A builder of small assembly and dispensing machines needs an enclosed ball screw slide to carry tooling and part trays along a straight line. Its machines stand close together, with slides side by side on level beds, and fitters lift them in by hand. The air carries dust and fine chips, which must not fall on the working parts wherever the carriage stands.

The slides run two shifts. They must be bolted down and greased without taking off a cover. If the control fails at full speed, either end must stop the loaded carriage without damage. The buyer fits its own motor, switches and cables, and its beds and load plates are already drilled.

The maker is a motion-component firm. It machines, grinds and assembles, and has suppliers for castings, forgings, sheet work, gears, mouldings, extrusions, springs, heat treatment, coatings and catalogue parts.

| Need | Target or limit |
|---|---|
| Volume | 1,000 a year |
| Working stroke | 200 mm |
| Payload, level and centred | 50 kg |
| Thrust at the load face, at rated motor torque | 694 N |
| Speed | at least 450 mm/s |
| Repeatability | within ±0.02 mm |
| Width; height to the load face | at most 90 mm; 85 mm |
| Length without motor | at most 460 mm |
| Mass without motor | at most 4.5 kg |
| Motor | 60 mm frame, 50 mm pilot, four M5 on a 70 mm circle, shaft 14 x 30 mm; 1.27 N m rated, 3.8 N m peak, 3,000 rpm |
| Load plate | four M6 at 65 x 60 mm; two 5 mm dowels 65 mm apart on the middle line |
| Bed | M5 screws from above, two rows 68 mm apart, spaced 80, 80, 80 and 40 mm |

# The design

**What the motor and the bed leave me**

The motor settles the screw's lead. At 90% efficiency, a 10 mm lead gives 2π × 1.27 / 0.010 × 0.9 = 718 N, and 3,000 rpm gives 500 mm/s. A 5 mm lead reaches only 250 mm/s, and 20 mm gives only 359 N. So it is 10 mm, with 24 N spare for drag.

The load face will be 74 mm above the bed and the screw 32 mm. Full thrust at the pads therefore pitches the carriage with 694 × 0.042 = 29 N m, besides about 500 N of payload and carriage weight.

For the guide I first try two size 15 profile rails. Their blocks are 34 mm wide, and with a 28 mm nut between them that makes 96 mm, over the 90 mm limit before there is any wall. A one-piece steel channel with ground raceways fits. But its section is about 1,290 mm², so 350 mm of it weighs 3.5 kg against 1.2 kg in aluminium, and the slide would come to about 6 kg.

I keep the channel in extruded 6063-T6, 82 mm wide, and press a hardened 100Cr6 insert into each wall. The extrusion also brings the switch slots and the grooves for the side covers. The inserts are 0.03 mm oversize in milled seats. Both raceways are ground after pressing, in one set-up with the body bolted down, so errors in the seats do not reach the balls.

**Two rows of 4 mm balls**

The slider is 70 mm long, in 16MnCr5, with raceways case hardened and ground. Its ball rows are 48 mm apart. Each circuit holds 40 balls, which return through the slider and turn round in moulded acetal caps. If 15 balls a row share the load, weight puts 17 N on each and pitching adds 87 N at the ends, so the worst ball takes about 104 N upright, which is 147 N along its 45 degree contacts. The slider's raceways fall away over their last 5 mm, so balls take up load gradually.

The grooves are gothic arches of 2.08 mm radius, touching each ball at four points, so two rows hold the carriage in every direction but along its travel. Preload comes from balls graded about 0.005 mm over 4 mm, with no gib to adjust. The price is a grinding wheel dressed to that arch. A plain 4.000 mm round is tighter than the balls, which would run on its lips.

**Screw and bearings**

The screw is 16 mm with a preloaded nut rated at 10.8 kN. Its root is 13.3 mm and its bearings are 336 mm apart. Even as a simply supported shaft its first critical speed is near 14,000 rpm.

A matched, sealed angular contact pair in the drive block takes thrust both ways. At the far end a 608 bearing floats, because the aluminium body outgrows the screw by about 0.1 mm over 30 °C. The nut has 0.2 mm a side in the slider's bore, so it centres itself on the screw before its screws are tightened.

A double-disc coupling rated at 4 N m covers the motor's 3.8 N m peak and takes 0.18 mm of offset. The bracket's M4 screws share the motor's 70 mm circle, so a key reaches them through the M5 motor holes.

**A lid that lets the table through**

The table's neck needs a slot along the whole top. Bellows that fold to a sixth of their length need 44 mm at each end for 218 mm of travel. Without a strip and rollers the carriage could be 80 mm long, which leaves about 26 mm there, so the slide would still grow to about 453 mm. That only just fits, and the folds would catch chips.

Instead a 50 mm wide steel strip covers the 41 mm slot, held down by magnetic strips. Inside the carriage it climbs 7.5 mm over two acetal guides of 50 mm radius, passes over the table's deck, and is laid down again by two rollers. At 0.1 mm thick it bears 190,000 × 0.05 / 50 = 190 MPa over the guides. I estimate 300 MPa under the rollers, against an endurance of about 550 MPa.

The table is milled 6061-T6. Its six pads stand 0.5 mm above the moulded cover, so the load never touches plastic.

**Stopping 50 kg**

At 500 mm/s, payload and carriage hold ½ × 51.1 × 0.25 = 6.4 J. I allow 2.5 J more for the rotor and screw. Each end has two urethane bumpers standing 13 mm free, at about 600 N/mm a pair. They absorb 8.9 J in 5.5 mm, with a peak of 3.3 kN. Nothing else touches within 8 mm: the ball returns pass under the end blocks' bosses, and the cover's ends are notched to pass over the strip clamps. This holds only if the drive cuts the motor off. At peak torque the screw goes on pushing with 2.15 kN, and the bumpers would need about 10 mm: ½ × 600 × 10.1² is 8.9 J plus 2.15 kN over 10.1 mm.

The length follows: 70 mm of slider, 218 mm of travel between bumpers and 31 mm at each end make a 350 mm body.

The bumpers sit 53.5 mm up, above the end blocks' screws, so the blow pries. Taking the block's bottom edge as the pivot, the upper M4 screws see about 2.9 kN each, on 7.4 mm of thread in soft aluminium. That joint needs a test.

To hold against a motor that keeps driving, both ends need bumpers of the same size but twice as stiff before release, in a harder urethane, which stop the carriage in about 6 mm: ½ × 1,200 × 6.04² is 8.9 J plus 2.15 kN over 6.04 mm. The end blocks and their screws must be made to hold the higher peak of 1,200 × 6.04 = 7.2 kN, which puts about 6.3 kN on each upper screw, and tested at it together with the bumpers and the coupling, which the braked rotor loads beyond the motor's own torque. None of this is in the model below yet: it still has the softer bumpers, and end blocks and screws not made for that peak.

**How it is made and put together**

At 1,000 a year, the extrusion dies and the moulds for covers, caps and guides should pay their way, though I have not costed them. The end blocks and bracket are milled from plate and bar, because their bores and faces need cutting in any case.

The order matters:

1. Grind and wash the body, then gauge it with the slider and choose the balls.
2. Fill the slider. Two thin wires keep the balls in when it is out of the body. Run it in from the end.
3. Fit the screw and the drive block. Tighten the nut's screws with the slider at that end.
4. Fit the far cap, and tighten it with the slider at the far end.
5. Add the side covers, table, strip and rollers. Clamp one end of the strip, draw it taut with 15 N and clamp the other.
6. Fit the carriage cover, coupling, bracket and coupling cover.

The screws through the two ABS covers get a plastic-safe thread-locker. No cable belongs to the product. The buyer's switches fix to M3 square nuts in the side slots, and their flag to the table.

**Check against the brief**

- Stroke: met, 200 mm with 9 mm of overtravel each way.
- Payload 50 kg: about 150 N on the worst ball in running, before preload; guide life over two shifts to be worked out from the buyer's duty, which I still need, and tested.
- Thrust 694 N: 718 N before drag. The margin is thin and rests on 90% efficiency, so the drag of nut, bearings, guide, wipers and strip is to be worked out against the spare 24 N and tested, as is the life of screw and bearings on that duty.
- Speed: met, 500 mm/s.
- Repeatability: to be tested.
- Width, height, length: met at 82, 74 and 418 mm.
- Mass: estimated at 3.8 kg, to be weighed.
- End stops: missed if the motor keeps driving at peak torque, which needs 10 mm where 8 mm is free; the harder bumpers, and end blocks and screws made for 7.2 kN, must go in before release. With the motor cut off, 5.5 mm by calculation; bumpers, block screws, table and guide to be tested, since a payload above the bumpers also pitches the carriage.
- Dust: the slot is covered at every position, but the carriage cover clears the side covers by 0.6 mm, and its end notches stand 1.6 to 3.3 mm above the strip. Dust and fine chips to be tested; if they reach the slot, the cover needs brushes at these gaps.
- Greasing and bolting down with covers on: bolting down met; greasing met on a slide with one side free, as either nipple feeds the nut and both ball circuits. The nipples stand in notches in the cover, and the bed screws lie outside the side covers, free once the carriage is moved aside. Between neighbours the nipples face the next slide, so the grease gun's reach must be checked at the buyer's spacing, which isn't given.
- Motor, load plate and bed patterns: met as given.
- Volume: the processes suit 1,000 a year; capacity to be confirmed.

Three limits remain. The end stops rely on a drive that cuts the motor off when the control fails, which the brief doesn't promise, so this stays open until they are changed. The screw runs back under load, so an upright slide needs a motor with a brake. And the dressed wheel must be in hand before release.

design.py (build123d, millimetres) builds the pieces and their assembly, and ends with product, the parts list, where each made piece names the folder of its shop programs. Part 1 of 2:

FILE: design.py
"""Enclosed ball screw slide, 82 wide, with embedded raceways; sold without a motor.

The carriage runs along +y. y = 0 is the motor end of the body, z = 0 its underside.
"""
import math

from build123d import *


# Fasteners
PITCH = {2.5: 0.45, 3: 0.5, 4: 0.7, 5: 0.8, 6: 1}
TAP_DRILL = {2.5: 2.05, 3: 2.5, 4: 3.3, 5: 4.2, 6: 5}
CLEAR = {2.5: 2.9, 3: 3.4, 4: 4.5, 5: 5.5}
KEY = {2.5: 1.5, 3: 2, 4: 2.5}  # button and countersunk heads
CAP_HEAD = {2.5: (4.5, 2), 3: (5.5, 2.5), 4: (7, 3), 5: (8.5, 4)}  # ISO 4762: head, key
BUTTON_HEAD = {2.5: (4.7, 1.4), 3: (5.7, 1.65)}  # ISO 7380: head, height
FLAT_HEAD = {2.5: 5.6, 3: 6.72}  # ISO 10642
DOWEL_D, DOWEL_L = 4, 12
DOWEL_DEEP, DOWEL_PRESS = 6.5, 0.02
DOWEL_SLIP, DOWEL_SLOT = 4.02, 0.6  # the piece that slips over two dowels has one hole and one slot
LEAD_IN, BORE_LEAD_IN = 0.3, 0.5
DRAFT = 1  # degrees, on mouldings

# Axis
AXIS_Z = 32
CARRIAGE_Y = 68
TRAVEL = (-2, 216)  # bumper to bumper: 200 of stroke and 9 of overtravel each way
LEAD = 10

# Body
BODY_L, BODY_W, BODY_H = 350, 82, 38
BODY_CHAMFER = 1.5
INSIDE_L = BODY_L - 0.4  # of what is sawn to lie between the end blocks
FLOOR = 5.5
TRACK_W = 50  # the channel between the raceways
HOLLOW_W, HOLLOW_ZS = 58, (23, 33)  # it widens above them
SENSOR_Z, SENSOR_MOUTH, SENSOR_LIP = 15, 3.4, 1.3
SENSOR_W, SENSOR_DEEP = 5.8, 3.4  # T-slot for DIN 562 M3 square nuts
ENTRY_YS, ENTRY_R, ENTRY_H, ENTRY_DEEP = (10, 340), 16, 6.35, 1.8  # a gap in its lips at each end lets the nuts in
MOUNT_X, MOUNT_YS = 34, (20, 100, 180, 260, 300)
UNDER_YS, UNDER_TAP = (60, 140, 220), 8  # M5 from below
UNDER_DOWEL_YS, FIXTURE_DOWEL = (40, 320), 5
END_X, END_SCREW_ZS, END_DOWEL_Z = 35.5, (6, 30), 21.5
END_TAP, END_GRIP, END_CBORE = 9, 4.6, 7.5

# Rolling guide
BALL_D, BALL_X, BALL_Z = 4, 24, 11.5  # BALL_D: the ball that the ground raceways take without play
BALL_OVER = 0.005  # the preload; each slide is gauged and gets its own grade of G10 balls, in steps of 0.002 about this
BALLS = 40  # in each circuit
GROOVE_R, CONTACT = 0.52 * BALL_D, 45
FLANK = 23  # degrees of flank to each side of a contact; a bevel keeps the ball off the lip, and a furrow off the bottom
CROWN = ((0.3, 0), (0.03, 1.5), (-0.01, 6))  # the slider's raceways fall away at their ends: by how much, how far in
MOUTH = ((0.4, 0), (-0.01, 3))  # the inserts' lead-in for the loaded runner, likewise
INSERT_T, INSERT_H, INSERT_BEVEL = 5, 9, 0.5
INSERT_PRESS = 0.03  # both raceways are ground after this pressing, in the body, in one set-up
INSERT_PROUD = 0.5  # of the wall
WIRE_D, WIRE_X, WIRE_R, WIRE_TIP_X, WIRE_TIP = 0.8, 26.75, 1.2, 21.5, 3.2  # it keeps the balls on the slider, and runs clear of them
FURROW_W, FURROW_X = 1.587, 26.6  # at the bottom of each insert's groove, for wire and scoop; as wide as a 1/16 cutter
SLIDER_FURROW_X = 22.1  # the slider's is shallower, and holds grease
TURN_R = 4.5
RETURN_D = 4.4
RETURN_X = BALL_X - 2 * TURN_R
INSERT_X = TRACK_W / 2 - INSERT_PROUD

# Side covers and dust strip
HOUSING_W, SIDE_WALL = 57, 2.5
STRIP_Z = 60
SLOT_W, LIP_T = 41, 3.5
BEAD_W, BEAD_H = 2, 0.4
FLUTE_ZS, FLUTE_W, FLUTE_DEEP = (50.5, 54.5), 1.6, 0.4
FOOT_W, FOOT_H, FOOT_PLAY = 1.5, 2, 0.25  # tongue in the body's groove
MAGNET_X, MAGNET_W, MAGNET_T = 23.3, 3, 1.5
SIDE_SCREW_Z = 45
STRIP_W, STRIP_T, STRIP_END = 50, 0.1, 1  # full-hard strip with rounded edges, magnetic from its cold rolling
STRIP_SET = 1.6  # slots under the clamps, by which it is drawn taut with 15 N
# The strip bears 190 MPa over the guides and 300 under the rollers, where it bends to R32; it endures about 550
CREST_Y, STRIP_R, STRIP_ANGLE, STRIP_RAMP = 16, 50, 18, 8.5  # its way through the carriage
CLAMP_W, CLAMP_L, CLAMP_T, CLAMP_R = 48, 9, 1.21, 2
CLAMP_X, CLAMP_Y = 16.5, 4.6

# End blocks
BLOCK_W, BLOCK_TOP, BLOCK_BOTTOM, BLOCK_R, EAR_R = 62, 63, 0.5, 3, 2
DRIVE_T = 9
FAR_T, FAR_W, FAR_TOP = 11, 60, 61.5
BOSS_L, BOSS_W, BOSS_BOTTOM, LUG_H = 18, SLOT_W - 0.4, 17, 11  # the ball returns pass under it
FAR_BOSS, SHELF_Z = 9, 47  # the far boss is cut back below its bumpers, for the nut's flange
LUG_X = HOUSING_W / 2 - SIDE_WALL
BLOCK_TAP = 8
# A pair of bumpers stands 13 free and stops 50 kg from 500 mm/s, with the rotor, in 5.5; nothing else meets within 8
BUMPER_D, BUMPER_L, BUMPER_SEAT, BUMPER_X, BUMPER_Z = 10, 20, 9.6, 8, 53.5  # urethane, Shore 95 A

# Screw and its bearings
SCREW_D, THREAD_L = 16, 320
BALL_CIRCLE, BALL_TRACK_R = 16.6, 1.65  # for balls of 1/8 inch
FIXED_D, FIXED_OD, FIXED_W = 10, 26, 8  # sealed 7000 bearings, a matched pair face to face: clamping their rings sets the preload
FIXED_SHOULDER, FIXED_FRONT = 21.5, 23.5  # inside the outer ring's wide back and its narrow front
FLOAT_D, FLOAT_OD, FLOAT_W = 8, 22, 7  # 608 bearing
FLOAT_BORE = FLOAT_OD + 0.02
FLOAT_ROOM, FLOAT_DEEP, END_ROOM_D, END_ROOM_DEEP = 3, 8.5, 16, 12
SLEEVE_OD, SLEEVE_BORE, SLEEVE_L = 14, FIXED_D + 0.03, 5
PILOT_D, PILOT_DEEP, SPIGOT_L = 40, 8, 2
PILOT_FLOOR = DRIVE_T - PILOT_DEEP
SPIGOT_D = PILOT_D - 0.02
RETAINER_OD, RETAINER_T, RETAINER_PCD = 39, 3.5, 33
RETAINER_GAP = 0.4  # under its flange, so that the spigot always bears on the outer rings
RETAINER_FIT, RETAINER_SPIGOT = FIXED_OD - 0.2, PILOT_FLOOR + RETAINER_GAP
LOCK_AF, LOCK_OD, LOCK_L, LOCK_SCREW = 16, 19, 8, 5.8
DRIVE_END_D, DRIVE_END_L, JOURNAL_L, LOCK_THREAD_L = 8, 12, 34.5, 9.5  # both journals are ground to k5
CLIP_GROOVE, CLIP_SLOT, CLIP_T = 7.6, 0.9, 0.8  # DIN 471, 8 mm shaft
SHOULDER_Y = 2 * FIXED_W + SLEEVE_L
NUT_D, NUT_L = 28, 57  # body and bolt circle as DIN 69051; flange, grease hole and screw ends are cut to order
NUT_BORE = NUT_D + 0.4  # lets the nut centre itself on the screw before its screws are tightened
FLANGE_D, FLANGE_T, FLANGE_FLATS, FLANGE_PCD, FLANGE_ANGLE = 46, 10, 29, 38, 30
COUPLING_D, HUB_L, DISC_GAP, SPACER_L, COUPLING_Y = 29, 10.75, 1.9, 6.1, -15  # two discs: it takes 0.18 of offset
DISC_BORE = 15  # a 30 long motor shaft reaches through the spacer, clear of it
HUB_PITCH = HUB_L + 2 * DISC_GAP + SPACER_L
HUB_SCREW_X, HUB_SEAT = 10.5, 3.5

# Motor bracket: 60 mm servo flange, pilot 50 H7, four M5 on a 70 circle, shaft 14 x 30
BRACKET_L, BRACKET_PLATE, WINDOW_L = 48, 9.5, 27
MOTOR_PILOT, MOTOR_PILOT_DEEP, MOTOR_PCD, MOTOR_SHAFT = 50, 4, 70, 14
BRACKET_BORE, WINDOW_W, WINDOW_R = 35, 38, 4.5
LID_H, RELIEF_H = 15, 11
LID_WALL, LID_GAP = 2, 0.1
LID_SCREW_X, NOTCH_W, NOTCH_DEEP = 26.5, 6.5, 7.5
WINDOW_Y = BRACKET_PLATE + WINDOW_L / 2
MOTOR_FLANGE = BRACKET_L - BRACKET_PLATE - WINDOW_L

# Slider and ball returns
SLIDER_L, SLIDER_W, SLIDER_TOP = 70, 41, 51
RACE_W, RACE_H, SLIDER_ROOT = 47, 10, 0.762
CAP_T, CAP_R, CAP_SCREW_X, PEG_X, PEG_D, PEG_L = 8.5, 1, 5.5, 10.3, 2, 2
PEG_HOLE = PEG_D + 0.1
SCOOP_D, SCOOP_START = 3.6, 3.2
TONGUE_W, TONGUE_START = 1.2, 1.4  # the scoop's tip lies in the furrow, outside the balls' path
TONGUE_X = WIRE_X - WIRE_D / 2
WIRE_SEAT = CAP_T - WIRE_D - 0.05
SPOOL_R, SPOOL_L = 3, 7
WIPER_T, WIPER_PLATE_T = 1.5, 0.76
WIPER_LOBE, WIPER_TAB = BALL_D + 0.4, FURROW_W + 0.2  # they press into raceway and furrow
WIPER_EYE, PLATE_EYE = 2.4, WIRE_D + 0.2  # for the tips of the retaining wires
COLLAR_D = 5.6  # the wiper plate seats on two collars, not on the rubber
WIPER_HOLE = COLLAR_D + 0.2
SLIDER_TAP = 7.5
GREASE_D, GREASE_X, GREASE_DEEP = 3.2, 16.8, 37.8

# Table
PAD, PAD_R, PAD_X, PAD_PITCH, PAD_Z = 10.5, 0.5, 32.5, 30, 74
RAIL_X = PAD_X + PAD / 2
NECK_W, NECK_L, NECK_R = 39, SLIDER_L, 2  # flush with the slider's ends, so that the bumpers meet both
TABLE_Z, DECK_Z, LEDGE_Z, RAIL_Y = 61, 67, 62.7, 36.5
WEB_Z, WEB_Y = 65, 29  # beside each guide a web runs on under the strip's edge, and ties the corner pad to the neck
NECK_ROOT, WEB_ROOT = 1.524, 0.762  # radii under and on the webs, as bull-nose mills leave them
CHANNEL_W, TABLE_R, LEDGE_START, TABLE_TAP = 52, 3, 15, 7
ARM_W, ARM_Y, ARM_Z = 4, 50.2, 67.2
TABLE_SCREW_X, TABLE_SCREW_Y, TABLE_CBORE, TABLE_SEAT = 14.5, 9, 9.5, 61.5
TABLE_DOWEL_X, TABLE_DOWEL_Y = 15, 19
PAD_DOWEL_DEEP = 6
NIPPLE_D, NIPPLE_L, NIPPLE_Z, NIPPLE_TAP = 4, 4.5, 64, 7
NIPPLE_AF, NIPPLE_HEAD = 5, 2
FEED_D, FEED_DEEP = 4, 13.5
FEED_GROOVE_X, FEED_GROOVE_W, FEED_GROOVE_DEEP = 16, 4.763, 1.5  # as wide as a 3/16 cutter
FLAG_Y, FLAG_Z, FLAG_TAP = 5, 66, 5  # M2.5 for a sensor flag
GUIDE_W, GUIDE_L, GUIDE_SCREW_X, GUIDE_SCREW_Y, GUIDE_SEAT = 30, 14, 10, 22, 65
LEDGE_W = GUIDE_W + 2
ROLLER_D, ROLLER_L, ROLLER_LEAN = 7, 51.4, 10  # it bears on the ramp, 0.7 above the flat strip
PIN_D, PIN_THREAD, ROLLER_BORE = 4, 3, 4.1  # the pin slips through one arm and the roller, and screws into the other arm
PIN_L, PIN_EDGE = CHANNEL_W + ARM_W, 0.1  # to its shoulder, and the break of its edge
PIN_RELIEF_D, PIN_RELIEF_W, PIN_KEY, PIN_SOCKET, PIN_PILOT, PIN_PILOT_DEEP = 2.3, 1.3, 2, 2.5, 2.05, 3.5

# Carriage cover
COVER_W, COVER_FLAT, COVER_L, COVER_TIP_W = 80, 80, 108, 60
COVER_TOP, COVER_TIP_Z, COVER_WALL, COVER_EDGE = 73.5, 68, 1.8, 0.5
COVER_GAP, COVER_SCREW_Y, COVER_NOTCH = 0.3, 15.5, 15
RAIL_Z = COVER_TOP - COVER_WALL
CLAMP_PLAY = 0.4  # in an overrun the noses pass over the strip clamps and their screws


def sin(degrees):
    return math.sin(math.radians(degrees))


def cos(degrees):
    return math.cos(math.radians(degrees))


def tan(degrees):
    return math.tan(math.radians(degrees))


def four(a, b):
    return [(a, b), (-a, b), (-a, -b), (a, -b)]


# Places that follow from the sizes
SIDES = (1, -1)
MOUNT_HOLES = [(s * MOUNT_X, y) for s in SIDES for y in MOUNT_YS]
UNDER_HOLES = [(s * MOUNT_X, y) for s in SIDES for y in UNDER_YS]
UNDER_DOWELS = [(MOUNT_X, y) for y in UNDER_DOWEL_YS]
END_SCREWS = [(s * END_X, z) for s in SIDES for z in END_SCREW_ZS]
END_DOWELS = [(s * END_X, END_DOWEL_Z) for s in SIDES]
MOTOR_HOLES = [(x, AXIS_Z + z) for x, z in four(MOTOR_PCD / 2 * cos(45), MOTOR_PCD / 2 * sin(45))]
RETAINER_HOLES = four(RETAINER_PCD / 2 * cos(45), RETAINER_PCD / 2 * sin(45))
FLANGE_HOLES = four(FLANGE_PCD / 2 * cos(FLANGE_ANGLE), FLANGE_PCD / 2 * sin(FLANGE_ANGLE))
TABLE_SCREWS = four(TABLE_SCREW_X, TABLE_SCREW_Y)
TABLE_DOWELS = [(TABLE_DOWEL_X, s * TABLE_DOWEL_Y) for s in SIDES]
TAPPED_PADS = four(PAD_X, PAD_PITCH)
DOWEL_PADS = [(s * PAD_X, 0) for s in SIDES]
COVER_SCREWS = four(PAD_X, COVER_SCREW_Y)
GUIDE_SCREWS = four(GUIDE_SCREW_X, GUIDE_SCREW_Y)
# The steps at each end of the deck, as width, start, floor and root radius: down to the webs, to the guide's ledge, and past the webs
TABLE_STEPS = [(CHANNEL_W, LEDGE_START, WEB_Z, WEB_ROOT), (LEDGE_W, LEDGE_START, LEDGE_Z, 0), (CHANNEL_W, WEB_Y, LEDGE_Z, WEB_ROOT)]
FOOT_X = (HOUSING_W - FOOT_W) / 2
STRIP_RISE = (2 * STRIP_R + STRIP_T) * (1 - cos(STRIP_ANGLE)) + STRIP_RAMP * sin(STRIP_ANGLE)
STRIP_FOOT_Y = CREST_Y + (2 * STRIP_R + STRIP_T) * sin(STRIP_ANGLE) + STRIP_RAMP * cos(STRIP_ANGLE)
ROLLER_Y = STRIP_FOOT_Y - (STRIP_R - ROLLER_D / 2) * sin(ROLLER_LEAN)
ROLLER_Z = STRIP_Z + STRIP_T + STRIP_R - (STRIP_R - ROLLER_D / 2) * cos(ROLLER_LEAN)
NEAR_STOP_Y = CARRIAGE_Y + TRAVEL[0] - NECK_L / 2
FAR_STOP_Y = CARRIAGE_Y + TRAVEL[1] + NECK_L / 2
BUMPER_DEEP = BOSS_L + BUMPER_L - NEAR_STOP_Y
ARCH_SHIFT = (GROOVE_R - BALL_D / 2) * cos(CONTACT)
BEVEL_TIP = BALL_D / 2 * cos(FLANK) / cos(CONTACT)
WIRE_Y = SLIDER_L / 2 + CAP_T - WIRE_D / 2

X, Y, Z = Vector(1, 0, 0), Vector(0, 1, 0), Vector(0, 0, 1)
UP = (Align.CENTER, Align.CENTER, Align.MIN)
DOWN = (Align.CENTER, Align.CENTER, Align.MAX)


# Sketch and hole features
def across(y):
    """The plane across the axis at y: its sketches are in x and z, and it faces the motor."""
    return Plane((0, y, 0), X, -Y)


def mirrored(half):
    """A whole outline from the corners (x, y, radius) of its right half."""
    return half + [(-x, y, r) for x, y, r in reversed(half)]


def outline(corners, plane=Plane.XY):
    """A sketch through corners (x, y, radius)."""
    with BuildSketch(plane) as sketch:
        Polygon(*[c[:2] for c in corners], align=None)
        for x, y, radius in corners:
            if radius:
                fillet(sketch.vertices().sort_by_distance((x, y, 0))[0], radius)
    return Sketch([f if f.normal_at().dot(plane.z_dir) > 0 else -f for f in sketch.sketch.faces()])


def facing(normal, points):
    """Places for holes in a face with this outward normal."""
    return Locations(*[Plane(p, z_dir=normal).location for p in points])


def sunk(size, d):
    """A 90 degree chamfer or countersink, size across, at the mouth of a hole d."""
    Cone(d / 2, size / 2, (size - d) / 2, align=DOWN, mode=Mode.SUBTRACT)


def bored(d, depth, lead=0):
    Cylinder(d / 2, depth, align=DOWN, mode=Mode.SUBTRACT)
    if lead:
        sunk(d + 2 * lead, d)


def drilled(d, depth):
    bored(d, depth)
    with Locations((0, 0, -depth)):
        Cone(0, d / 2, d / 2 / tan(59), align=DOWN, mode=Mode.SUBTRACT)


def tapped(d, depth):
    drilled(TAP_DRILL[d], depth + 3 * PITCH[d])
    bored(d, depth)


def reamed(d, depth):
    drilled(d - 0.2, depth + 1)
    bored(d, depth, LEAD_IN)


def gothic_groove(ball, side, furrow, plane):
    """The section of a raceway round a ball's centre, with its bevelled lips and its furrow; it lies to that side of the ball."""
    with BuildSketch(plane) as arch:
        with Locations((ball[0] - side * ARCH_SHIFT, ball[1] + ARCH_SHIFT)):
            Circle(GROOVE_R)
        with Locations((ball[0] - side * ARCH_SHIFT, ball[1] - ARCH_SHIFT)):
            Circle(GROOVE_R, mode=Mode.INTERSECT)
        with Locations(ball):
            RegularPolygon(BEVEL_TIP, 4)
        with Locations((ball[0] + side * furrow / 2, ball[1])):
            SlotCenterToCenter(furrow, FURROW_W)
    return arch.sketch


def groove_end(steps):
    """The funnel at the end of a raceway, about the balls' path; its mouth lies on z = 0."""
    with BuildPart() as funnel:
        with BuildSketch(Plane.XZ):
            Polygon((0, 0), (0, -steps[-1][1]), *[(BALL_D / 2 + fall, -depth) for fall, depth in reversed(steps)], align=None)
        revolve(axis=Axis.Z)
    return funnel.part


# The fixed link
def body_section():
    """The extrusion: a channel with a sensor slot and a groove for the side cover in each wall."""
    side, track, hollow = BODY_W / 2, TRACK_W / 2, HOLLOW_W / 2
    lip, back = side - SENSOR_LIP, side - SENSOR_DEEP
    groove, groove_z = FOOT_W / 2 + FOOT_PLAY, BODY_H - FOOT_H - 0.3
    slot = [(side, SENSOR_MOUTH / 2), (lip, SENSOR_MOUTH / 2), (lip, SENSOR_W / 2), (back, SENSOR_W / 2)]
    return mirrored([
        (side, 0, 0.5),
        *[(x, SENSOR_Z - z, 0.4) for x, z in slot],
        *[(x, SENSOR_Z + z, 0.4) for x, z in reversed(slot)],
        (side, BODY_H - BODY_CHAMFER, 0.5), (side - BODY_CHAMFER, BODY_H, 0.5),
        (FOOT_X + groove, BODY_H, 0.4), (FOOT_X + groove, groove_z, 0.4), (FOOT_X - groove, groove_z, 0.4), (FOOT_X - groove, BODY_H, 0.4),
        (track, BODY_H, 0.5), (track, HOLLOW_ZS[1], 1), (hollow, HOLLOW_ZS[1], 2.5), (hollow, HOLLOW_ZS[0], 2.5), (track, HOLLOW_ZS[0], 1),
        (track, FLOOR, 1)])


def make_body():
    with BuildPart() as body:
        extrude(outline(body_section(), across(BODY_L)), BODY_L)
        with Locations((0, BODY_L / 2, BALL_Z)):  # seats of the raceway inserts
            Box(2 * (INSERT_X + INSERT_T), BODY_L, INSERT_H, mode=Mode.SUBTRACT)
        with Locations(*[(s * (BODY_W / 2 - ENTRY_DEEP + ENTRY_R), y, SENSOR_Z) for s in SIDES for y in ENTRY_YS]):
            Cylinder(ENTRY_R, ENTRY_H, mode=Mode.SUBTRACT)
        with facing(Z, [(x, y, BODY_H) for x, y in MOUNT_HOLES]):
            bored(CLEAR[5], BODY_H)
        with facing(-Z, UNDER_HOLES):
            tapped(5, UNDER_TAP)
        with facing(-Z, UNDER_DOWELS):
            reamed(FIXTURE_DOWEL, DOWEL_DEEP)
        for normal, y in ((-Y, 0), (Y, BODY_L)):
            with facing(normal, [(x, y, z) for x, z in END_SCREWS]):
                tapped(4, END_TAP)
        with facing(-Y, [(x, 0, z) for x, z in END_DOWELS]):
            drilled(DOWEL_D - DOWEL_PRESS, DOWEL_DEEP)
            sunk(DOWEL_D + 2 * LEAD_IN, DOWEL_D - DOWEL_PRESS)
    return body.part


def make_raceway_insert():
    """Origin in the middle of the grooved face; the back is at +x."""
    with BuildPart() as insert:
        Box(INSERT_T, INSIDE_L, INSERT_H + INSERT_PRESS, align=(Align.MIN, Align.CENTER, Align.CENTER))
        chamfer(insert.edges().filter_by(Axis.Y), INSERT_BEVEL)
        extrude(gothic_groove((BALL_X - INSERT_X, 0), 1, FURROW_X - BALL_X, across(0)), BODY_L / 2, both=True, mode=Mode.SUBTRACT)
        for end in SIDES:
            with facing(end * Y, [(BALL_X - INSERT_X, end * INSIDE_L / 2, 0)]):
                add(groove_end(MOUTH), mode=Mode.SUBTRACT)
    return insert.part


def side_cover_section():
    out, slot, under = HOUSING_W / 2, SLOT_W / 2, STRIP_Z - LIP_T
    bed, seat = STRIP_Z - MAGNET_T - 0.05, MAGNET_W / 2 + 0.1
    flutes = [c for z in FLUTE_ZS for c in ((out, z - FLUTE_W / 2, 0), (out - FLUTE_DEEP, z, 0.5), (out, z + FLUTE_W / 2, 0))]
    return [
        (out, BODY_H - FOOT_H, 0.5), *flutes, (out, STRIP_Z + BEAD_H, 1),
        (out - BEAD_W, STRIP_Z + BEAD_H, 0.4), (out - BEAD_W - BEAD_H, STRIP_Z, 0.4),
        (MAGNET_X + seat, STRIP_Z, 0), (MAGNET_X + seat, bed, 0), (MAGNET_X - seat, bed, 0), (MAGNET_X - seat, STRIP_Z, 0),
        (slot, STRIP_Z, 0.4), (slot, under, 0.5), (out - SIDE_WALL, under, 1.5),
        (out - SIDE_WALL, BODY_H, 0.4), (out - FOOT_W, BODY_H, 0), (out - FOOT_W, BODY_H - FOOT_H, 0.5)]


def make_side_cover():
    with BuildPart() as cover:
        extrude(outline(side_cover_section(), across(0)), INSIDE_L / 2, both=True)
        with facing(X, [(HOUSING_W / 2, s * (BODY_L / 2 - CLAMP_Y), SIDE_SCREW_Z) for s in SIDES]):
            bored(CLEAR[3], SIDE_WALL)
            sunk(FLAT_HEAD[3], CLEAR[3])
    return cover.part


def make_magnet_strip():
    with BuildPart() as magnet:
        Box(MAGNET_W, BODY_L - 2 * STRIP_END, MAGNET_T, align=DOWN)
    return magnet.part


def block_outline(width, top):
    """An end block: an upright between two ears that close the body's flanges."""
    return mirrored([(BODY_W / 2, BLOCK_BOTTOM, 1), (BODY_W / 2, BODY_H, EAR_R), (width / 2, BODY_H, BLOCK_R), (width / 2, top, BLOCK_R)])


def boss_outline():
    """The boss that reaches into the housing: it carries the bearing, the side covers and the strip."""
    side, lug = BOSS_W / 2, LUG_X
    low, high = SIDE_SCREW_Z - LUG_H / 2, SIDE_SCREW_Z + LUG_H / 2
    return mirrored([(side, BOSS_BOTTOM, 3), (side, low, 4.2), (lug, low, 1), (lug, high, 1), (side, high, 4.2), (side, STRIP_Z, 0.5)])


def shelf_outline():
    """The part of the far boss that carries the bumpers."""
    return mirrored([(BOSS_W / 2, SHELF_Z, 0.5), (BOSS_W / 2, STRIP_Z, 0.5)])


def end_block_features(thickness):
    """What both end blocks have. The face on the body is y = 0, the boss points to +y."""
    with facing(-Y, [(x, -thickness, z) for x, z in END_SCREWS]):
        bored(CLEAR[4], thickness)
        bored(END_CBORE, thickness - END_GRIP)
    with facing(Z, [(s * CLAMP_X, CLAMP_Y, STRIP_Z) for s in SIDES]):
        tapped(3, BLOCK_TAP)
    for s in SIDES:
        with facing(s * X, [(s * LUG_X, CLAMP_Y, SIDE_SCREW_Z)]):
            tapped(3, BLOCK_TAP)
    with facing(Y, [(s * BUMPER_X, BOSS_L, BUMPER_Z) for s in SIDES]):
        bored(BUMPER_SEAT, BUMPER_DEEP, BORE_LEAD_IN)


def make_drive_block():
    with BuildPart() as block:
        extrude(outline(block_outline(BLOCK_W, BLOCK_TOP), across(0)), DRIVE_T)
        extrude(outline(boss_outline(), across(BOSS_L)), BOSS_L)
        end_block_features(DRIVE_T)
        with facing(-Y, [(0, -DRIVE_T, AXIS_Z)]):
            bored(FIXED_SHOULDER, DRIVE_T + BOSS_L)
            bored(PILOT_D, PILOT_DEEP, LEAD_IN)  # H7, for the bracket's spigot
        with facing(-Y, [(0, -PILOT_FLOOR, AXIS_Z)]):
            bored(FIXED_OD, PILOT_FLOOR + 2 * FIXED_W, LEAD_IN)  # H7, for two 7000 bearings
        with facing(-Y, [(x, -PILOT_FLOOR, AXIS_Z + z) for x, z in RETAINER_HOLES]):
            tapped(3, BLOCK_TAP)
        with facing(-Y, [(x, -DRIVE_T, z) for x, z in MOTOR_HOLES]):
            bored(4, DRIVE_T)  # M4, for the bracket
        with facing(Y, [(x, 0, z) for x, z in END_DOWELS]):
            bored(DOWEL_SLIP, DRIVE_T, LEAD_IN)
        with BuildSketch(across(0)):
            with Locations(END_DOWELS[1]):
                SlotCenterToCenter(DOWEL_SLOT, DOWEL_SLIP)
        extrude(amount=DRIVE_T, mode=Mode.SUBTRACT)
    return block.part


def make_far_cap():
    """It has no dowels: the floating bearing pilots it, and its screws' clearance lets it follow."""
    with BuildPart() as cap:
        extrude(outline(block_outline(FAR_W, FAR_TOP), across(0)), FAR_T)
        extrude(outline(boss_outline(), across(FAR_BOSS)), FAR_BOSS)
        extrude(outline(shelf_outline(), across(BOSS_L)), BOSS_L - FAR_BOSS)
        end_block_features(FAR_T)
        with facing(Y, [(0, FAR_BOSS, AXIS_Z)]):
            bored(FLOAT_BORE, FLOAT_DEEP, BORE_LEAD_IN)  # the 608 bearing floats in it
            bored(END_ROOM_D, END_ROOM_DEEP)
    return cap.part


def make_bumper():
    with BuildPart() as bumper:
        Cylinder(BUMPER_D / 2, BUMPER_L, align=UP)
    return bumper.part


def make_motor_bracket():
    """Origin on the axis, in the face on the drive block; the motor is at -y."""
    with BuildPart() as bracket:
        with BuildSketch(across(0)):
            RectangleRounded(BLOCK_W, BLOCK_W, BLOCK_R)
        extrude(amount=BRACKET_L)
        with BuildSketch(across(0)):
            Circle(SPIGOT_D / 2)
        extrude(amount=-SPIGOT_L)
        chamfer(bracket.faces().sort_by(Axis.Y)[-1].edges(), LEAD_IN)
        with Locations((0, -WINDOW_Y, BLOCK_W / 2)):  # seat of the coupling cover
            Box(BLOCK_W, WINDOW_L, LID_H, align=DOWN, mode=Mode.SUBTRACT)
        with Locations((0, -WINDOW_Y, -BLOCK_W / 2)):  # room for the lower screws
            Box(BLOCK_W, WINDOW_L, RELIEF_H, align=UP, mode=Mode.SUBTRACT)
        with BuildSketch():
            with Locations((0, -WINDOW_Y)):
                RectangleRounded(WINDOW_W, WINDOW_L, WINDOW_R)
        extrude(amount=BLOCK_W / 2, mode=Mode.SUBTRACT)
        with facing(-Y, [(0, -BRACKET_L, 0)]):
            bored(BRACKET_BORE, BRACKET_L + SPIGOT_L)
            bored(MOTOR_PILOT, MOTOR_PILOT_DEEP, BORE_LEAD_IN)
        with facing(-Y, [(x, -BRACKET_L, z - AXIS_Z) for x, z in MOTOR_HOLES]):
            bored(5, MOTOR_FLANGE)  # M5, for the motor
        with facing(Y, [(x, 0, z - AXIS_Z) for x, z in MOTOR_HOLES]):
            bored(CLEAR[4], BRACKET_PLATE)
        with facing(Z, [(s * LID_SCREW_X, -WINDOW_Y, BLOCK_W / 2 - LID_H) for s in SIDES]):
            tapped(3, BLOCK_TAP)
    return bracket.part


def coupling_cover_body():
    with BuildPart() as body:
        with BuildSketch():
            Rectangle(BLOCK_W, WINDOW_L - 2 * LID_GAP)
        extrude(amount=LID_H, taper=DRAFT)
        fillet(body.edges().filter_by(Axis.Y).group_by(Axis.Z)[-1], BLOCK_R)
    return body.part


def coupling_cover_room():
    """The hollow of the coupling cover, open at both ends, with two bored screw bosses standing in it."""
    ceiling = LID_H - LID_WALL
    with BuildPart() as room:
        with BuildSketch():
            Rectangle(BLOCK_W - 2 * LID_WALL, WINDOW_L + 4)
        extrude(amount=ceiling, taper=DRAFT)
        fillet(room.edges().filter_by(Axis.Y).group_by(Axis.Z)[-1], BLOCK_R - LID_WALL)
        for width, foot in ((NOTCH_W, 0), (NOTCH_W + 3, LID_H - NOTCH_DEEP - LID_WALL)):
            with BuildSketch(Plane.XY.offset(foot)):
                with Locations(*[(s * (LID_SCREW_X + 5), 0) for s in SIDES]):
                    SlotCenterToCenter(10, width)
            extrude(amount=LID_H - foot, taper=-DRAFT, mode=Mode.SUBTRACT)
        with Locations(*[(s * LID_SCREW_X, 0) for s in SIDES]):
            Cone(CLEAR[3] / 2 + 0.1, CLEAR[3] / 2, LID_H - NOTCH_DEEP, align=UP)
    return room.part


def make_coupling_cover():
    with BuildPart() as cover:
        add(coupling_cover_body())
        add(coupling_cover_room(), mode=Mode.SUBTRACT)
        with BuildSketch(Plane.XY.offset(LID_H - NOTCH_DEEP)):
            with Locations(*[(s * (LID_SCREW_X + 5), 0) for s in SIDES]):
                SlotCenterToCenter(10, NOTCH_W)
        extrude(amount=NOTCH_DEEP, taper=-DRAFT, mode=Mode.SUBTRACT)
    return cover.part


def make_dust_strip():
    """Flat when free; drawn as the carriage lifts it. Origin under the carriage's middle."""
    def face_of(lift):
        """The strip's lower face (lift 0) or upper face, from the crest down to the foot."""
        crest, foot = Vector(CREST_Y, STRIP_RISE - STRIP_R), Vector(STRIP_FOOT_Y, STRIP_T + STRIP_R)
        turns = [Vector(sin(a), cos(a)) for a in (0, STRIP_ANGLE / 2, STRIP_ANGLE)]
        return [crest + t * (STRIP_R + lift) for t in turns] + [foot - t * (STRIP_R + STRIP_T - lift) for t in reversed(turns)]

    with BuildPart() as strip:
        with BuildSketch(Plane.YZ):
            with BuildLine():
                for side, end in ((-1, STRIP_END - CARRIAGE_Y), (1, BODY_L - STRIP_END - CARRIAGE_Y)):
                    for lift in (0, STRIP_T):
                        p = [(side * v.X, v.Y) for v in face_of(lift)]
                        Line((0, p[0][1]), p[0])
                        ThreePointArc(*p[:3])
                        Line(p[2], p[3])
                        ThreePointArc(*p[3:])
                        Line(p[5], (end, lift))
                    Line((end, 0), (end, STRIP_T))
            make_face()
        extrude(amount=STRIP_W / 2, both=True)
        with BuildSketch():
            with Locations(*[(s * CLAMP_X, y - CARRIAGE_Y) for s in SIDES for y in (CLAMP_Y, BODY_L - CLAMP_Y)]):
                SlotCenterToCenter(STRIP_SET, CLEAR[3], rotation=90)
        extrude(amount=STRIP_T, mode=Mode.SUBTRACT)
    return strip.part


def make_strip_clamp():
    with BuildPart() as clamp:
        with BuildSketch():
            RectangleRounded(CLAMP_W, CLAMP_L, CLAMP_R)
            with GridLocations(2 * CLAMP_X, 0, 2, 1):
                Circle(CLEAR[3] / 2, mode=Mode.SUBTRACT)
        extrude(amount=CLAMP_T)
    return clamp.part


# The screw and what turns with it; each lies along its own z
def ball_track():
    """One right-handed turn of the screw's groove."""
    with BuildPart() as track:
        with BuildLine():
            Helix(LEAD, LEAD, BALL_CIRCLE / 2, center=(0, 0, -LEAD / 2))
        with BuildSketch(Plane.XZ):
            with Locations((BALL_CIRCLE / 2, -LEAD / 2)):
                Circle(BALL_TRACK_R)
        sweep(is_frenet=True)
    return track.part.rotate(Axis.Z, 90)


def make_ball_screw():
    with BuildPart() as screw:
        Cylinder(SCREW_D / 2, THREAD_L, align=UP)
        chamfer(screw.edges().filter_by(GeomType.CIRCLE), 0.8)
        Cylinder(FIXED_D / 2, JOURNAL_L, align=DOWN)
        with Locations((0, 0, -JOURNAL_L)):
            Cylinder(DRIVE_END_D / 2, DRIVE_END_L, align=DOWN)
        with Locations((0, 0, THREAD_L)):
            Cylinder(FLOAT_D / 2, FLOAT_W + FLOAT_ROOM, align=UP)
        rims = screw.edges().filter_by(GeomType.CIRCLE).sort_by(Axis.Z)
        chamfer([rims[0], rims[-1], rims.filter_by(lambda e: abs(e.radius - FIXED_D / 2) < 0.01)[0]], 0.5)
        for start, width, d in ((THREAD_L + FLOAT_W, CLIP_SLOT, CLIP_GROOVE), (LOCK_THREAD_L - JOURNAL_L, 1.5, FIXED_D - 1.4)):
            with BuildSketch(Plane.XY.offset(start)):  # circlip groove, thread relief
                Circle(SCREW_D / 2)
                Circle(d / 2, mode=Mode.SUBTRACT)
            extrude(amount=width, mode=Mode.SUBTRACT)
        with Locations(*[(0, 0, k * LEAD) for k in range(THREAD_L // LEAD + 1)]):
            add(ball_track(), mode=Mode.SUBTRACT)
    return screw.part


def make_ball_nut():
    """The flange seats on z = 0, the body reaches down."""
    with BuildPart() as nut:
        with BuildSketch():
            Circle(FLANGE_D / 2)
            Rectangle(FLANGE_D, FLANGE_FLATS, mode=Mode.INTERSECT)
            with Locations(*FLANGE_HOLES):
                Circle(CLEAR[4] / 2, mode=Mode.SUBTRACT)
        extrude(amount=FLANGE_T)
        Cylinder(NUT_D / 2 - 0.01, NUT_L - FLANGE_T, align=DOWN)
        chamfer(nut.edges().sort_by(Axis.Z)[0], 0.8)
        Hole(SCREW_D / 2)
        with Locations((0, 0, FLANGE_T), (0, 0, FLANGE_T - NUT_L)):  # seats of the wipers
            Cylinder(SCREW_D / 2 + 3, 2, mode=Mode.SUBTRACT)
        with facing(-Y, [(0, -NUT_D / 2, -SLIDER_L / 2)]):  # grease hole
            bored(GREASE_D, NUT_D / 2)
    return nut.part


def make_inner_ring(bore, outside, width):
    with BuildPart() as ring:
        Cylinder(outside / 2, width, align=UP)
        Hole(bore / 2)
    return ring.part


def make_outer_ring(bore, back, front, outside, width):
    """The outer ring with its balls and both seals, which lie a little below its faces. Its back is on z = 0."""
    with BuildPart() as ring:
        Cylinder(outside / 2, width, align=UP)
        chamfer(ring.edges().filter_by(GeomType.CIRCLE), 0.3)
        Hole(bore / 2)
        for z, land in ((0, back), (width, front)):
            with Locations((0, 0, z)):
                Cylinder(land / 2, 0.6, mode=Mode.SUBTRACT)
    return ring.part


def make_spacer_sleeve():
    with BuildPart() as sleeve:
        Cylinder(SLEEVE_OD / 2, SLEEVE_L, align=UP)
        Hole(SLEEVE_BORE / 2)
        chamfer(sleeve.edges().filter_by(GeomType.CIRCLE), LEAD_IN)
    return sleeve.part


def make_bearing_retainer():
    """The flange stands on z = 0, the spigot reaches down to the outer rings."""
    with BuildPart() as retainer:
        Cylinder(RETAINER_OD / 2, RETAINER_T, align=UP)
        Cylinder(RETAINER_FIT / 2, RETAINER_SPIGOT, align=DOWN)
        rims = retainer.edges().filter_by(GeomType.CIRCLE).sort_by(Axis.Z)
        chamfer([rims[0], rims[-1]], LEAD_IN)
        Hole(FIXED_SHOULDER / 2)
        with Locations(*RETAINER_HOLES):
            Hole(CLEAR[3] / 2)
    return retainer.part


def make_lock_nut():
    with BuildPart() as nut:
        with BuildSketch():
            Circle(LOCK_OD / 2)
            Rectangle(LOCK_AF, LOCK_AF, mode=Mode.INTERSECT)
            Circle(FIXED_D / 2, mode=Mode.SUBTRACT)
        extrude(amount=LOCK_L)
        with facing(Y, [(0, LOCK_AF / 2, LOCK_SCREW)]):
            bored(3, LOCK_AF / 2)
    return nut.part


def make_coupling():
    """Two slit hubs and a spacer; a steel disc on each side of the spacer is bolted at two points to each of its neighbours."""
    with BuildPart() as coupling:
        for foot, bore in ((0, DRIVE_END_D), (HUB_PITCH, MOTOR_SHAFT)):
            with BuildSketch(Plane.XY.offset(foot)):
                Circle(COUPLING_D / 2)
                Circle(bore / 2, mode=Mode.SUBTRACT)
                Rectangle(COUPLING_D, 1, align=(Align.MIN, Align.CENTER), mode=Mode.SUBTRACT)
            extrude(amount=HUB_L)
            with facing(Y, [(HUB_SCREW_X, COUPLING_D / 2, foot + HUB_L / 2)]):
                bored(5, COUPLING_D / 2 - HUB_SEAT)
                bored(CLEAR[2.5], COUPLING_D / 2)
                bored(2.5, COUPLING_D)
        with BuildSketch(Plane.XY.offset(HUB_L + DISC_GAP)):
            Circle(COUPLING_D / 2)
            Circle(DISC_BORE / 2, mode=Mode.SUBTRACT)
        extrude(amount=SPACER_L)
        for middle, way in ((HUB_L + DISC_GAP / 2, 1), (HUB_PITCH - DISC_GAP / 2, -1)):
            with BuildSketch(Plane.XY.offset(middle)):
                Circle(COUPLING_D / 2 - 1)
                Circle(DISC_BORE / 2, mode=Mode.SUBTRACT)
            extrude(amount=0.3, both=True)
            for side, angle in ((-way, 45), (way, 135)):
                with BuildSketch(Plane.XY.offset(middle)):
                    with PolarLocations(HUB_SCREW_X + 0.5, 2, angle):
                        Circle(2.25)
                extrude(amount=side * DISC_GAP / 2)
    return coupling.part


def make_circlip():
    inner, lug, wide, gap = CLIP_GROOVE / 2, 3.2, 2.4, 1.8
    with BuildPart() as ring:
        with BuildSketch():
            with Locations((0, 0.3)):
                Circle(inner + 1.2)
            with Locations(*[(s * (gap + wide) / 2, -0.6 * inner) for s in SIDES]):
                Rectangle(wide, inner + lug, align=(Align.CENTER, Align.MAX))
            Circle(inner + lug, mode=Mode.INTERSECT)
            Circle(inner, mode=Mode.SUBTRACT)
            Rectangle(gap, inner + 2 * lug, align=(Align.CENTER, Align.MAX), mode=Mode.SUBTRACT)
            with Locations(*[(s * (gap + wide) / 2, -5.4) for s in SIDES]):
                Circle(0.6, mode=Mode.SUBTRACT)
        extrude(amount=CLIP_T)
    return ring.part


# The carriage; y = 0 is its middle
def make_slider():
    with BuildPart() as slider:
        with Locations((0, 0, BALL_Z)):
            Box(RACE_W, SLIDER_L, RACE_H)
            Box(SLIDER_W, SLIDER_L, SLIDER_TOP - BALL_Z, align=UP)
        shoulders = slider.edges().filter_by(Axis.Y).filter_by_position(Axis.Z, BALL_Z, AXIS_Z)
        fillet(shoulders.filter_by_position(Axis.X, -SLIDER_W / 2 - 1, SLIDER_W / 2 + 1), SLIDER_ROOT)
        for s in SIDES:
            extrude(gothic_groove((s * BALL_X, BALL_Z), -s, BALL_X - SLIDER_FURROW_X, across(0)), SLIDER_L / 2, both=True, mode=Mode.SUBTRACT)
        for end in SIDES:
            y = end * SLIDER_L / 2
            with facing(end * Y, [(0, y, AXIS_Z)]):
                bored(NUT_BORE, SLIDER_L / 2, BORE_LEAD_IN)
            with facing(end * Y, [(s * BALL_X, y, BALL_Z) for s in SIDES]):
                add(groove_end(CROWN), mode=Mode.SUBTRACT)
            with facing(end * Y, [(s * RETURN_X, y, BALL_Z) for s in SIDES]):
                bored(RETURN_D, SLIDER_L / 2, LEAD_IN)
            with facing(end * Y, [(s * CAP_SCREW_X, y, BALL_Z) for s in SIDES]):
                tapped(3, SLIDER_TAP)
            with facing(end * Y, [(s * PEG_X, y, BALL_Z) for s in SIDES]):
                drilled(PEG_HOLE, PEG_L + 1)
        with facing(Y, [(x, SLIDER_L / 2, AXIS_Z + z) for x, z in FLANGE_HOLES]):
            tapped(4, SLIDER_TAP)
        with facing(Z, [(x, y, SLIDER_TOP) for x, y in TABLE_SCREWS]):
            tapped(5, SLIDER_TAP)
        with facing(Z, [(x, y, SLIDER_TOP) for x, y in TABLE_DOWELS]):
            reamed(DOWEL_D - DOWEL_PRESS, DOWEL_DEEP)
        with facing(Z, [(s * GREASE_X, 0, SLIDER_TOP) for s in SIDES]):  # grease to the return bores
            drilled(GREASE_D, GREASE_DEEP)
        with facing(Z, [(0, 0, SLIDER_TOP)]):  # grease to the nut
            bored(GREASE_D, SLIDER_TOP - AXIS_Z)
    return slider.part


def ball_turns():
    """The hollows of a return cap: two turns for the balls, and the seats of the return guides."""
    with BuildPart() as turns:
        for s in SIDES:
            with BuildSketch(Plane.XZ):
                with Locations((s * (BALL_X - TURN_R), 0)):
                    Rectangle(SPOOL_R + 0.05, SPOOL_L + 0.1, align=(Align.MIN, Align.CENTER))
                    Rectangle(TURN_R, RETURN_D, align=(Align.MIN, Align.CENTER))
                    with Locations((TURN_R, 0)):
                        Circle(RETURN_D / 2)
            revolve(axis=Axis((s * (BALL_X - TURN_R), 0, 0), Z), revolution_arc=180)
    return turns.part


def make_return_cap():
    """The face on the slider is y = 0; z = 0 is the plane of the balls."""
    with BuildPart() as cap:
        with BuildSketch(Plane((0, 0, 0), X, Y)):
            RectangleRounded(RACE_W, RACE_H, CAP_R)
        extrude(amount=CAP_T, taper=DRAFT / 2)
        with facing(Y, [(s * BALL_X, SCOOP_START, 0) for s in SIDES]):  # lips that scoop the balls out of the raceway
            Cone(SCOOP_D / 2, SCOOP_D / 2 - 0.05, CAP_T - SCOOP_START, align=UP)
        for s in SIDES:  # their tongues, which reach into the furrows and meet the balls on a tangent
            tongue = [(BALL_X, TONGUE_START, 0), (TONGUE_X, TONGUE_START, 0), (TONGUE_X, WIRE_SEAT, WIRE_R - WIRE_D / 2), (BALL_X, WIRE_SEAT, 0)]
            extrude(outline([(s * x, y, r) for x, y, r in tongue][::s]), TONGUE_W / 2, both=True)
        add(ball_turns(), mode=Mode.SUBTRACT)
        with BuildSketch(Plane((0, WIRE_SEAT, 0), X, Y)):  # seats of the retaining wires
            with GridLocations(WIRE_X + WIRE_TIP_X, 0, 2, 1):
                SlotCenterToCenter(WIRE_X - WIRE_TIP_X, WIRE_D + 0.1)
        extrude(amount=CAP_T, mode=Mode.SUBTRACT)
        with facing(-Y, [(s * PEG_X, 0, 0) for s in SIDES]):
            Cylinder(PEG_D / 2, PEG_L, align=UP)
        chamfer(cap.edges().group_by(Axis.Y)[0], LEAD_IN)
        with facing(Y, [(s * CAP_SCREW_X, 0, 0) for s in SIDES]):
            with Locations((0, 0, CAP_T)):
                Cone(COLLAR_D / 2, COLLAR_D / 2 - WIPER_T * tan(DRAFT), WIPER_T, align=UP)
            Cone(CLEAR[3] / 2, CLEAR[3] / 2 + 0.1, CAP_T + WIPER_T, align=UP, mode=Mode.SUBTRACT)
        with BuildSketch(Plane((0, 2, 0), X, Y)):  # cored for even walls
            RectangleRounded(4, RACE_H - 4, 0.8)
            with GridLocations(2 * PEG_X, 0, 2, 1):
                RectangleRounded(2.4, RACE_H - 4, 0.8)
        extrude(amount=CAP_T - 2, taper=-DRAFT, mode=Mode.SUBTRACT)
    return cap.part


def make_return_guide():
    """Half a spool, round which the balls turn; its flat lies on y = 0."""
    with BuildPart() as guide:
        with BuildSketch(Plane.XZ):
            Rectangle(SPOOL_R, SPOOL_L, align=(Align.MIN, Align.CENTER))
            with Locations((TURN_R, 0)):
                Circle(RETURN_D / 2, mode=Mode.SUBTRACT)
        revolve(axis=Axis.Z, revolution_arc=180)
    return guide.part


def make_retaining_wire():
    """It runs outside the right-hand row of balls, turns in behind each return cap, and its tips stand in the wiper plates."""
    half = [(WIRE_TIP_X, WIRE_Y + WIRE_TIP), (WIRE_TIP_X, WIRE_Y), (WIRE_X, WIRE_Y)]
    with BuildPart() as wire:
        with BuildLine():
            FilletPolyline(*half, *[(x, -y) for x, y in reversed(half)], radius=WIRE_R)
        with BuildSketch(across(WIRE_Y + WIRE_TIP)):
            with Locations((WIRE_TIP_X, 0)):
                Circle(WIRE_D / 2)
        sweep()
    return wire.part


def make_wiper():
    with BuildPart() as wiper:
        with BuildSketch():
            RectangleRounded(RACE_W, RACE_H, CAP_R)
            with GridLocations(2 * BALL_X, 0, 2, 1):  # lobes that sweep the raceways
                Circle(WIPER_LOBE / 2)
            SlotCenterToCenter(2 * FURROW_X, WIPER_TAB)
            with GridLocations(2 * WIRE_TIP_X, 0, 2, 1):
                Circle(WIPER_EYE / 2, mode=Mode.SUBTRACT)
            with GridLocations(2 * CAP_SCREW_X, 0, 2, 1):
                Circle(WIPER_HOLE / 2, mode=Mode.SUBTRACT)
        extrude(amount=WIPER_T)
    return wiper.part


def make_wiper_plate():
    with BuildPart() as plate:
        with BuildSketch():
            RectangleRounded(RACE_W, RACE_H, CAP_R)
            with GridLocations(2 * CAP_SCREW_X, 0, 2, 1):
                Circle(CLEAR[3] / 2, mode=Mode.SUBTRACT)
            with GridLocations(2 * WIRE_TIP_X, 0, 2, 1):
                Circle(PLATE_EYE / 2, mode=Mode.SUBTRACT)
        extrude(amount=WIPER_PLATE_T)
    return plate.part

def table_outline():
    """The part of the table above the side covers: two rails with their roller arms, and the deck between."""
    arm = CHANNEL_W / 2 + ARM_W
    quarter = [(RAIL_X, RAIL_Y, 1), (arm, RAIL_Y, TABLE_R), (arm, ARM_Y, 0.8), (CHANNEL_W / 2, ARM_Y, 0.5), (CHANNEL_W / 2, NECK_L / 2, TABLE_R)]
    return mirrored([(x, -y, r) for x, y, r in reversed(quarter)] + quarter)


def table_step(width, start, floor, root):
    """A step in the strip's channel, open toward the table's end."""
    with BuildPart() as step:
        with BuildSketch(Plane.XY.offset(floor)):
            with Locations((0, start + NECK_L / 4)):
                RectangleRounded(width, NECK_L / 2, TABLE_R)
        extrude(amount=PAD_Z - floor)
        if root:
            fillet(step.edges().group_by(Axis.Z)[0], root)
    return step.part


def make_table():
    with BuildPart() as table:
        with BuildSketch(Plane.XY.offset(SLIDER_TOP)):  # the neck, which passes through the slot
            RectangleRounded(NECK_W, NECK_L, NECK_R)
        extrude(amount=TABLE_Z - SLIDER_TOP)
        with Locations((0, 0, TABLE_Z)):
            Box(COVER_W, COVER_L, RAIL_Z - TABLE_Z, align=UP)
        fillet(table.faces().filter_by(Axis.Z).sort_by(Axis.Z)[1].inner_wires()[0].edges(), NECK_ROOT)
        extrude(outline(table_outline()), RAIL_Z, mode=Mode.INTERSECT)
        with Locations(*[(0, s * (RAIL_Y + NECK_L / 4), ARM_Z) for s in SIDES]):
            Box(COVER_W, NECK_L / 2, PAD_Z, align=UP, mode=Mode.SUBTRACT)
        with Locations((0, 0, DECK_Z)):  # the strip's channel
            Box(CHANNEL_W, NECK_L, PAD_Z, align=UP, mode=Mode.SUBTRACT)
        with PolarLocations(0, 2):
            for step in TABLE_STEPS:
                add(table_step(*step), mode=Mode.SUBTRACT)
        with BuildSketch(Plane.XY.offset(RAIL_Z)):
            with Locations(*TAPPED_PADS, *DOWEL_PADS):
                RectangleRounded(PAD, PAD, PAD_R)
        extrude(amount=PAD_Z - RAIL_Z)
        with facing(Z, [(x, y, PAD_Z) for x, y in TAPPED_PADS]):
            bored(6, PAD_Z - TABLE_Z)  # M6, for the load
        with facing(Z, [(x, y, PAD_Z) for x, y in DOWEL_PADS]):
            bored(FIXTURE_DOWEL, PAD_DOWEL_DEEP, LEAD_IN)
            bored(FIXTURE_DOWEL - 0.2, PAD_DOWEL_DEEP + 0.6)
        with facing(Z, [(x, y, RAIL_Z) for x, y in COVER_SCREWS]):
            tapped(2.5, TABLE_TAP)
        with facing(Z, [(x, y, DECK_Z) for x, y in TABLE_SCREWS]):
            bored(CLEAR[5], DECK_Z - SLIDER_TOP)
            bored(TABLE_CBORE, DECK_Z - TABLE_SEAT)
        with facing(Z, [(x, y, LEDGE_Z) for x, y in GUIDE_SCREWS]):
            tapped(2.5, TABLE_TAP)
        with facing(-Z, [(x, y, SLIDER_TOP) for x, y in TABLE_DOWELS]):
            reamed(DOWEL_SLIP, DOWEL_DEEP)
        with BuildSketch(Plane.XY.offset(SLIDER_TOP)):
            with Locations(TABLE_DOWELS[1]):
                SlotCenterToCenter(DOWEL_SLOT, DOWEL_SLIP, rotation=90)
        extrude(amount=DOWEL_DEEP, mode=Mode.SUBTRACT)
        with BuildSketch(Plane.XY.offset(SLIDER_TOP)):  # shares the grease between the nut and both circuits
            SlotCenterToCenter(2 * FEED_GROOVE_X, FEED_GROOVE_W)
        extrude(amount=FEED_GROOVE_DEEP, mode=Mode.SUBTRACT)
        with facing(-Z, [(0, 0, SLIDER_TOP)]):
            drilled(FEED_D, FEED_DEEP)
        for s in SIDES:
            with facing(s * X, [(s * RAIL_X, 0, NIPPLE_Z)]):
                drilled(TAP_DRILL[NIPPLE_D], RAIL_X - 1)  # grease gallery
                bored(NIPPLE_D, NIPPLE_TAP)  # M4, for the nipple
            with facing(s * X, [(s * RAIL_X, e * FLAG_Y, FLAG_Z) for e in SIDES]):
                tapped(2.5, FLAG_TAP)
            with facing(s * X, [(s * (CHANNEL_W / 2 + ARM_W), s * ROLLER_Y, ROLLER_Z)]):  # one roller's pin enters here
                bored(ROLLER_BORE, ARM_W, LEAD_IN)
            with facing(s * X, [(s * (CHANNEL_W / 2 + ARM_W), -s * ROLLER_Y, ROLLER_Z)]):
                bored(PIN_THREAD, ARM_W)  # M3, for the other roller's pin
    return table.part


def strip_guide_cores():
    """The pocket under a strip guide."""
    with BuildPart() as cores:
        with BuildSketch():
            with Locations((0, 5.5)):
                RectangleRounded(11, 7.5, 1)
        extrude(amount=GUIDE_SEAT - LEDGE_Z, taper=DRAFT)
        fillet(cores.edges().group_by(Axis.Z)[-1], 0.6)
    return cores.part


def make_strip_guide():
    """It stands on z = 0 and falls from its crest at y = 0 along the strip's own curve."""
    height = STRIP_Z + STRIP_RISE - LEDGE_Z
    with BuildPart() as guide:
        with BuildSketch():
            with Locations((0, (GUIDE_L - 0.8) / 2)):
                RectangleRounded(GUIDE_W, GUIDE_L + 0.8, TABLE_R)
        extrude(amount=height + 1, taper=DRAFT)
        with Locations((0, 0, height - STRIP_R)):
            Cylinder(STRIP_R, CHANNEL_W, rotation=(0, 90, 0), mode=Mode.INTERSECT)
        add(strip_guide_cores(), mode=Mode.SUBTRACT)
        with Locations(*[(s * GUIDE_SCREW_X, GUIDE_SCREW_Y - CREST_Y, GUIDE_SEAT - LEDGE_Z) for s in SIDES]):
            Cone(2.6, 2.7, height, align=UP, mode=Mode.SUBTRACT)
            Hole(CLEAR[2.5] / 2)
    return guide.part


def make_hold_down_roller():
    with BuildPart() as roller:
        Cylinder(ROLLER_D / 2, ROLLER_L)
        chamfer(roller.edges().filter_by(GeomType.CIRCLE), LEAD_IN)
        for s in SIDES:
            with facing(s * Z, [(0, 0, s * ROLLER_L / 2)]):
                bored(ROLLER_BORE, ROLLER_L / 2, LEAD_IN)
    return roller.part


def make_roller_pin():
    """Its shoulder is z = 0; the M3 end points down, and the other end has a hexagon socket."""
    with BuildPart() as pin:
        Cylinder(PIN_D / 2, PIN_L, align=UP)
        Cylinder(PIN_RELIEF_D / 2, PIN_RELIEF_W, align=DOWN)
        with Locations((0, 0, -PIN_RELIEF_W)):
            Cylinder(PIN_THREAD / 2, ARM_W - PIN_RELIEF_W, align=DOWN)
        rims = pin.edges().filter_by(GeomType.CIRCLE).sort_by(Axis.Z)
        chamfer([rims[0], rims[-1]], LEAD_IN)
        chamfer(pin.edges().filter_by(GeomType.CIRCLE).group_by(Axis.Z)[-3].sort_by(SortBy.RADIUS)[-1], PIN_EDGE)
        with Locations((0, 0, PIN_L)):
            drilled(PIN_PILOT, PIN_PILOT_DEEP)
        hex_socket(PIN_KEY, PIN_SOCKET, PIN_L)
    return pin.part


def make_grease_nipple():
    """A funnel nipple; its hexagon seats on z = 0."""
    with BuildPart() as nipple:
        with BuildSketch():
            RegularPolygon(NIPPLE_AF / 2, 6, major_radius=False)
        extrude(amount=NIPPLE_HEAD)
        Cylinder(NIPPLE_D / 2, NIPPLE_L, align=DOWN)
        chamfer(nipple.edges().sort_by(Axis.Z)[0], LEAD_IN)
        with Locations((0, 0, NIPPLE_HEAD)):
            bored(1.5, NIPPLE_HEAD + NIPPLE_L)
            sunk(NIPPLE_D, 1.5)
    return nipple.part


def carriage_cover_body(wall=0):
    """The outside of the carriage cover, or with a wall the room in it. The rim is z = 0."""
    height, tip = COVER_TOP - TABLE_Z, COVER_TIP_Z - TABLE_Z
    slope = (height - tip) / ((COVER_L - COVER_FLAT) / 2)
    crease = COVER_FLAT / 2 - wall * math.tan(math.atan(slope) / 2)
    with BuildPart() as body:
        with BuildSketch():
            Polygon(*[c[:2] for c in mirrored([(COVER_TIP_W / 2, -COVER_L / 2, 0), (COVER_W / 2, -COVER_FLAT / 2, 0),
                                               (COVER_W / 2, COVER_FLAT / 2, 0), (COVER_TIP_W / 2, COVER_L / 2, 0)])], align=None)
            offset(amount=height * tan(DRAFT) - wall, kind=Kind.INTERSECTION)
        extrude(amount=height - wall, taper=DRAFT)
        with BuildSketch(Plane.YZ):  # the two sloped noses
            for s in SIDES:
                Polygon(*[(s * crease, height - wall), (s * COVER_L, height - wall - slope * (COVER_L - crease)), (s * COVER_L, height - wall)][::s], align=None)
        extrude(amount=COVER_W, both=True, mode=Mode.SUBTRACT)
        fillet(body.edges().filter_by(lambda e: e.center().Z > 1), COVER_EDGE)
    return body.part


def carriage_cover_room():
    """The room in the carriage cover, with the notches that leave the grease nipples free, and those for the strip clamps."""
    clamp_top = STRIP_Z + STRIP_T + CLAMP_T + CLAMP_PLAY - TABLE_Z
    head, head_h = BUTTON_HEAD[3]
    with BuildPart() as room:
        add(carriage_cover_body(COVER_WALL))
        with BuildSketch():
            Rectangle(COVER_W + 4, COVER_NOTCH)
        extrude(amount=RAIL_Z - TABLE_Z, taper=DRAFT)
        with BuildSketch():
            Rectangle(CLAMP_W + 2 * CLAMP_PLAY, COVER_L + 4)
        extrude(amount=clamp_top, taper=DRAFT)
        with BuildSketch():
            with GridLocations(2 * CLAMP_X, 0, 2, 1):
                Rectangle(head + 2 * CLAMP_PLAY, COVER_L + 4)
        extrude(amount=clamp_top + head_h, taper=DRAFT)
    return room.part


def make_carriage_cover():
    with BuildPart() as cover:
        add(carriage_cover_body())
        add(carriage_cover_room(), mode=Mode.SUBTRACT)
        with BuildSketch(Plane.XY.offset(RAIL_Z - TABLE_Z)):
            with Locations(*TAPPED_PADS, *DOWEL_PADS):
                RectangleRounded(PAD + 2 * COVER_GAP, PAD + 2 * COVER_GAP, 0.6)
        extrude(amount=COVER_WALL, taper=-DRAFT, mode=Mode.SUBTRACT)
        with facing(Z, [(x, y, COVER_TOP - TABLE_Z) for x, y in COVER_SCREWS]):
            bored(CLEAR[2.5], COVER_WALL)
            sunk(FLAT_HEAD[2.5], CLEAR[2.5])
    return cover.part


# Standard parts
def hex_socket(key, depth, top):
    with BuildSketch(Plane.XY.offset(top)) as socket:
        RegularPolygon(key / 2, 6, major_radius=False)
    extrude(socket.sketch, -depth, mode=Mode.SUBTRACT)


def make_cap_screw(d, length):
    head, key = CAP_HEAD[d]
    with BuildPart() as screw:
        Cylinder(head / 2, d, align=UP)
        Cylinder(d / 2, length, align=DOWN)
        rims = screw.edges().filter_by(GeomType.CIRCLE).sort_by(Axis.Z)
        chamfer([rims[0], rims[-1]], 0.1 * d)
        hex_socket(key, 0.55 * d, d)
    return screw.part


def make_button_screw(d, length):
    head, height = BUTTON_HEAD[d]
    with BuildPart() as screw:
        with BuildSketch(Plane.XZ):
            with BuildLine():
                Polyline((0.25 * head, height), (0, height), (0, -length), (0.4 * d, -length), (d / 2, 0.1 * d - length),
                         (d / 2, 0), (head / 2, 0), (head / 2, 0.15 * height))
                RadiusArc((head / 2, 0.15 * height), (0.25 * head, height), -0.5 * head)
            make_face()
        revolve(axis=Axis.Z)
        hex_socket(KEY[d], 0.65 * height, height)
    return screw.part


def make_countersunk_screw(d, length):
    with BuildPart() as screw:
        Cylinder(d / 2, length, align=DOWN)
        chamfer(screw.edges().sort_by(Axis.Z)[0], 0.1 * d)
        Cone(d / 2, FLAT_HEAD[d] / 2, (FLAT_HEAD[d] - d) / 2, align=DOWN)
        hex_socket(KEY[d], 0.44 * d, 0)
    return screw.part


def make_set_screw():
    with BuildPart() as screw:
        Cylinder(1.5, 3, align=DOWN)
        chamfer(screw.edges().sort_by(Axis.Z)[0], 0.35)
        hex_socket(1.5, 1.2, 0)
    return screw.part


def make_dowel(d, length):
    with BuildPart() as pin:
        Cylinder(d / 2, length, align=UP)
        chamfer(pin.edges().filter_by(GeomType.CIRCLE), 0.1 * d)
    return pin.part


def make_ball():
    with BuildPart() as ball:
        Sphere((BALL_D + BALL_OVER) / 2)
    return ball.part
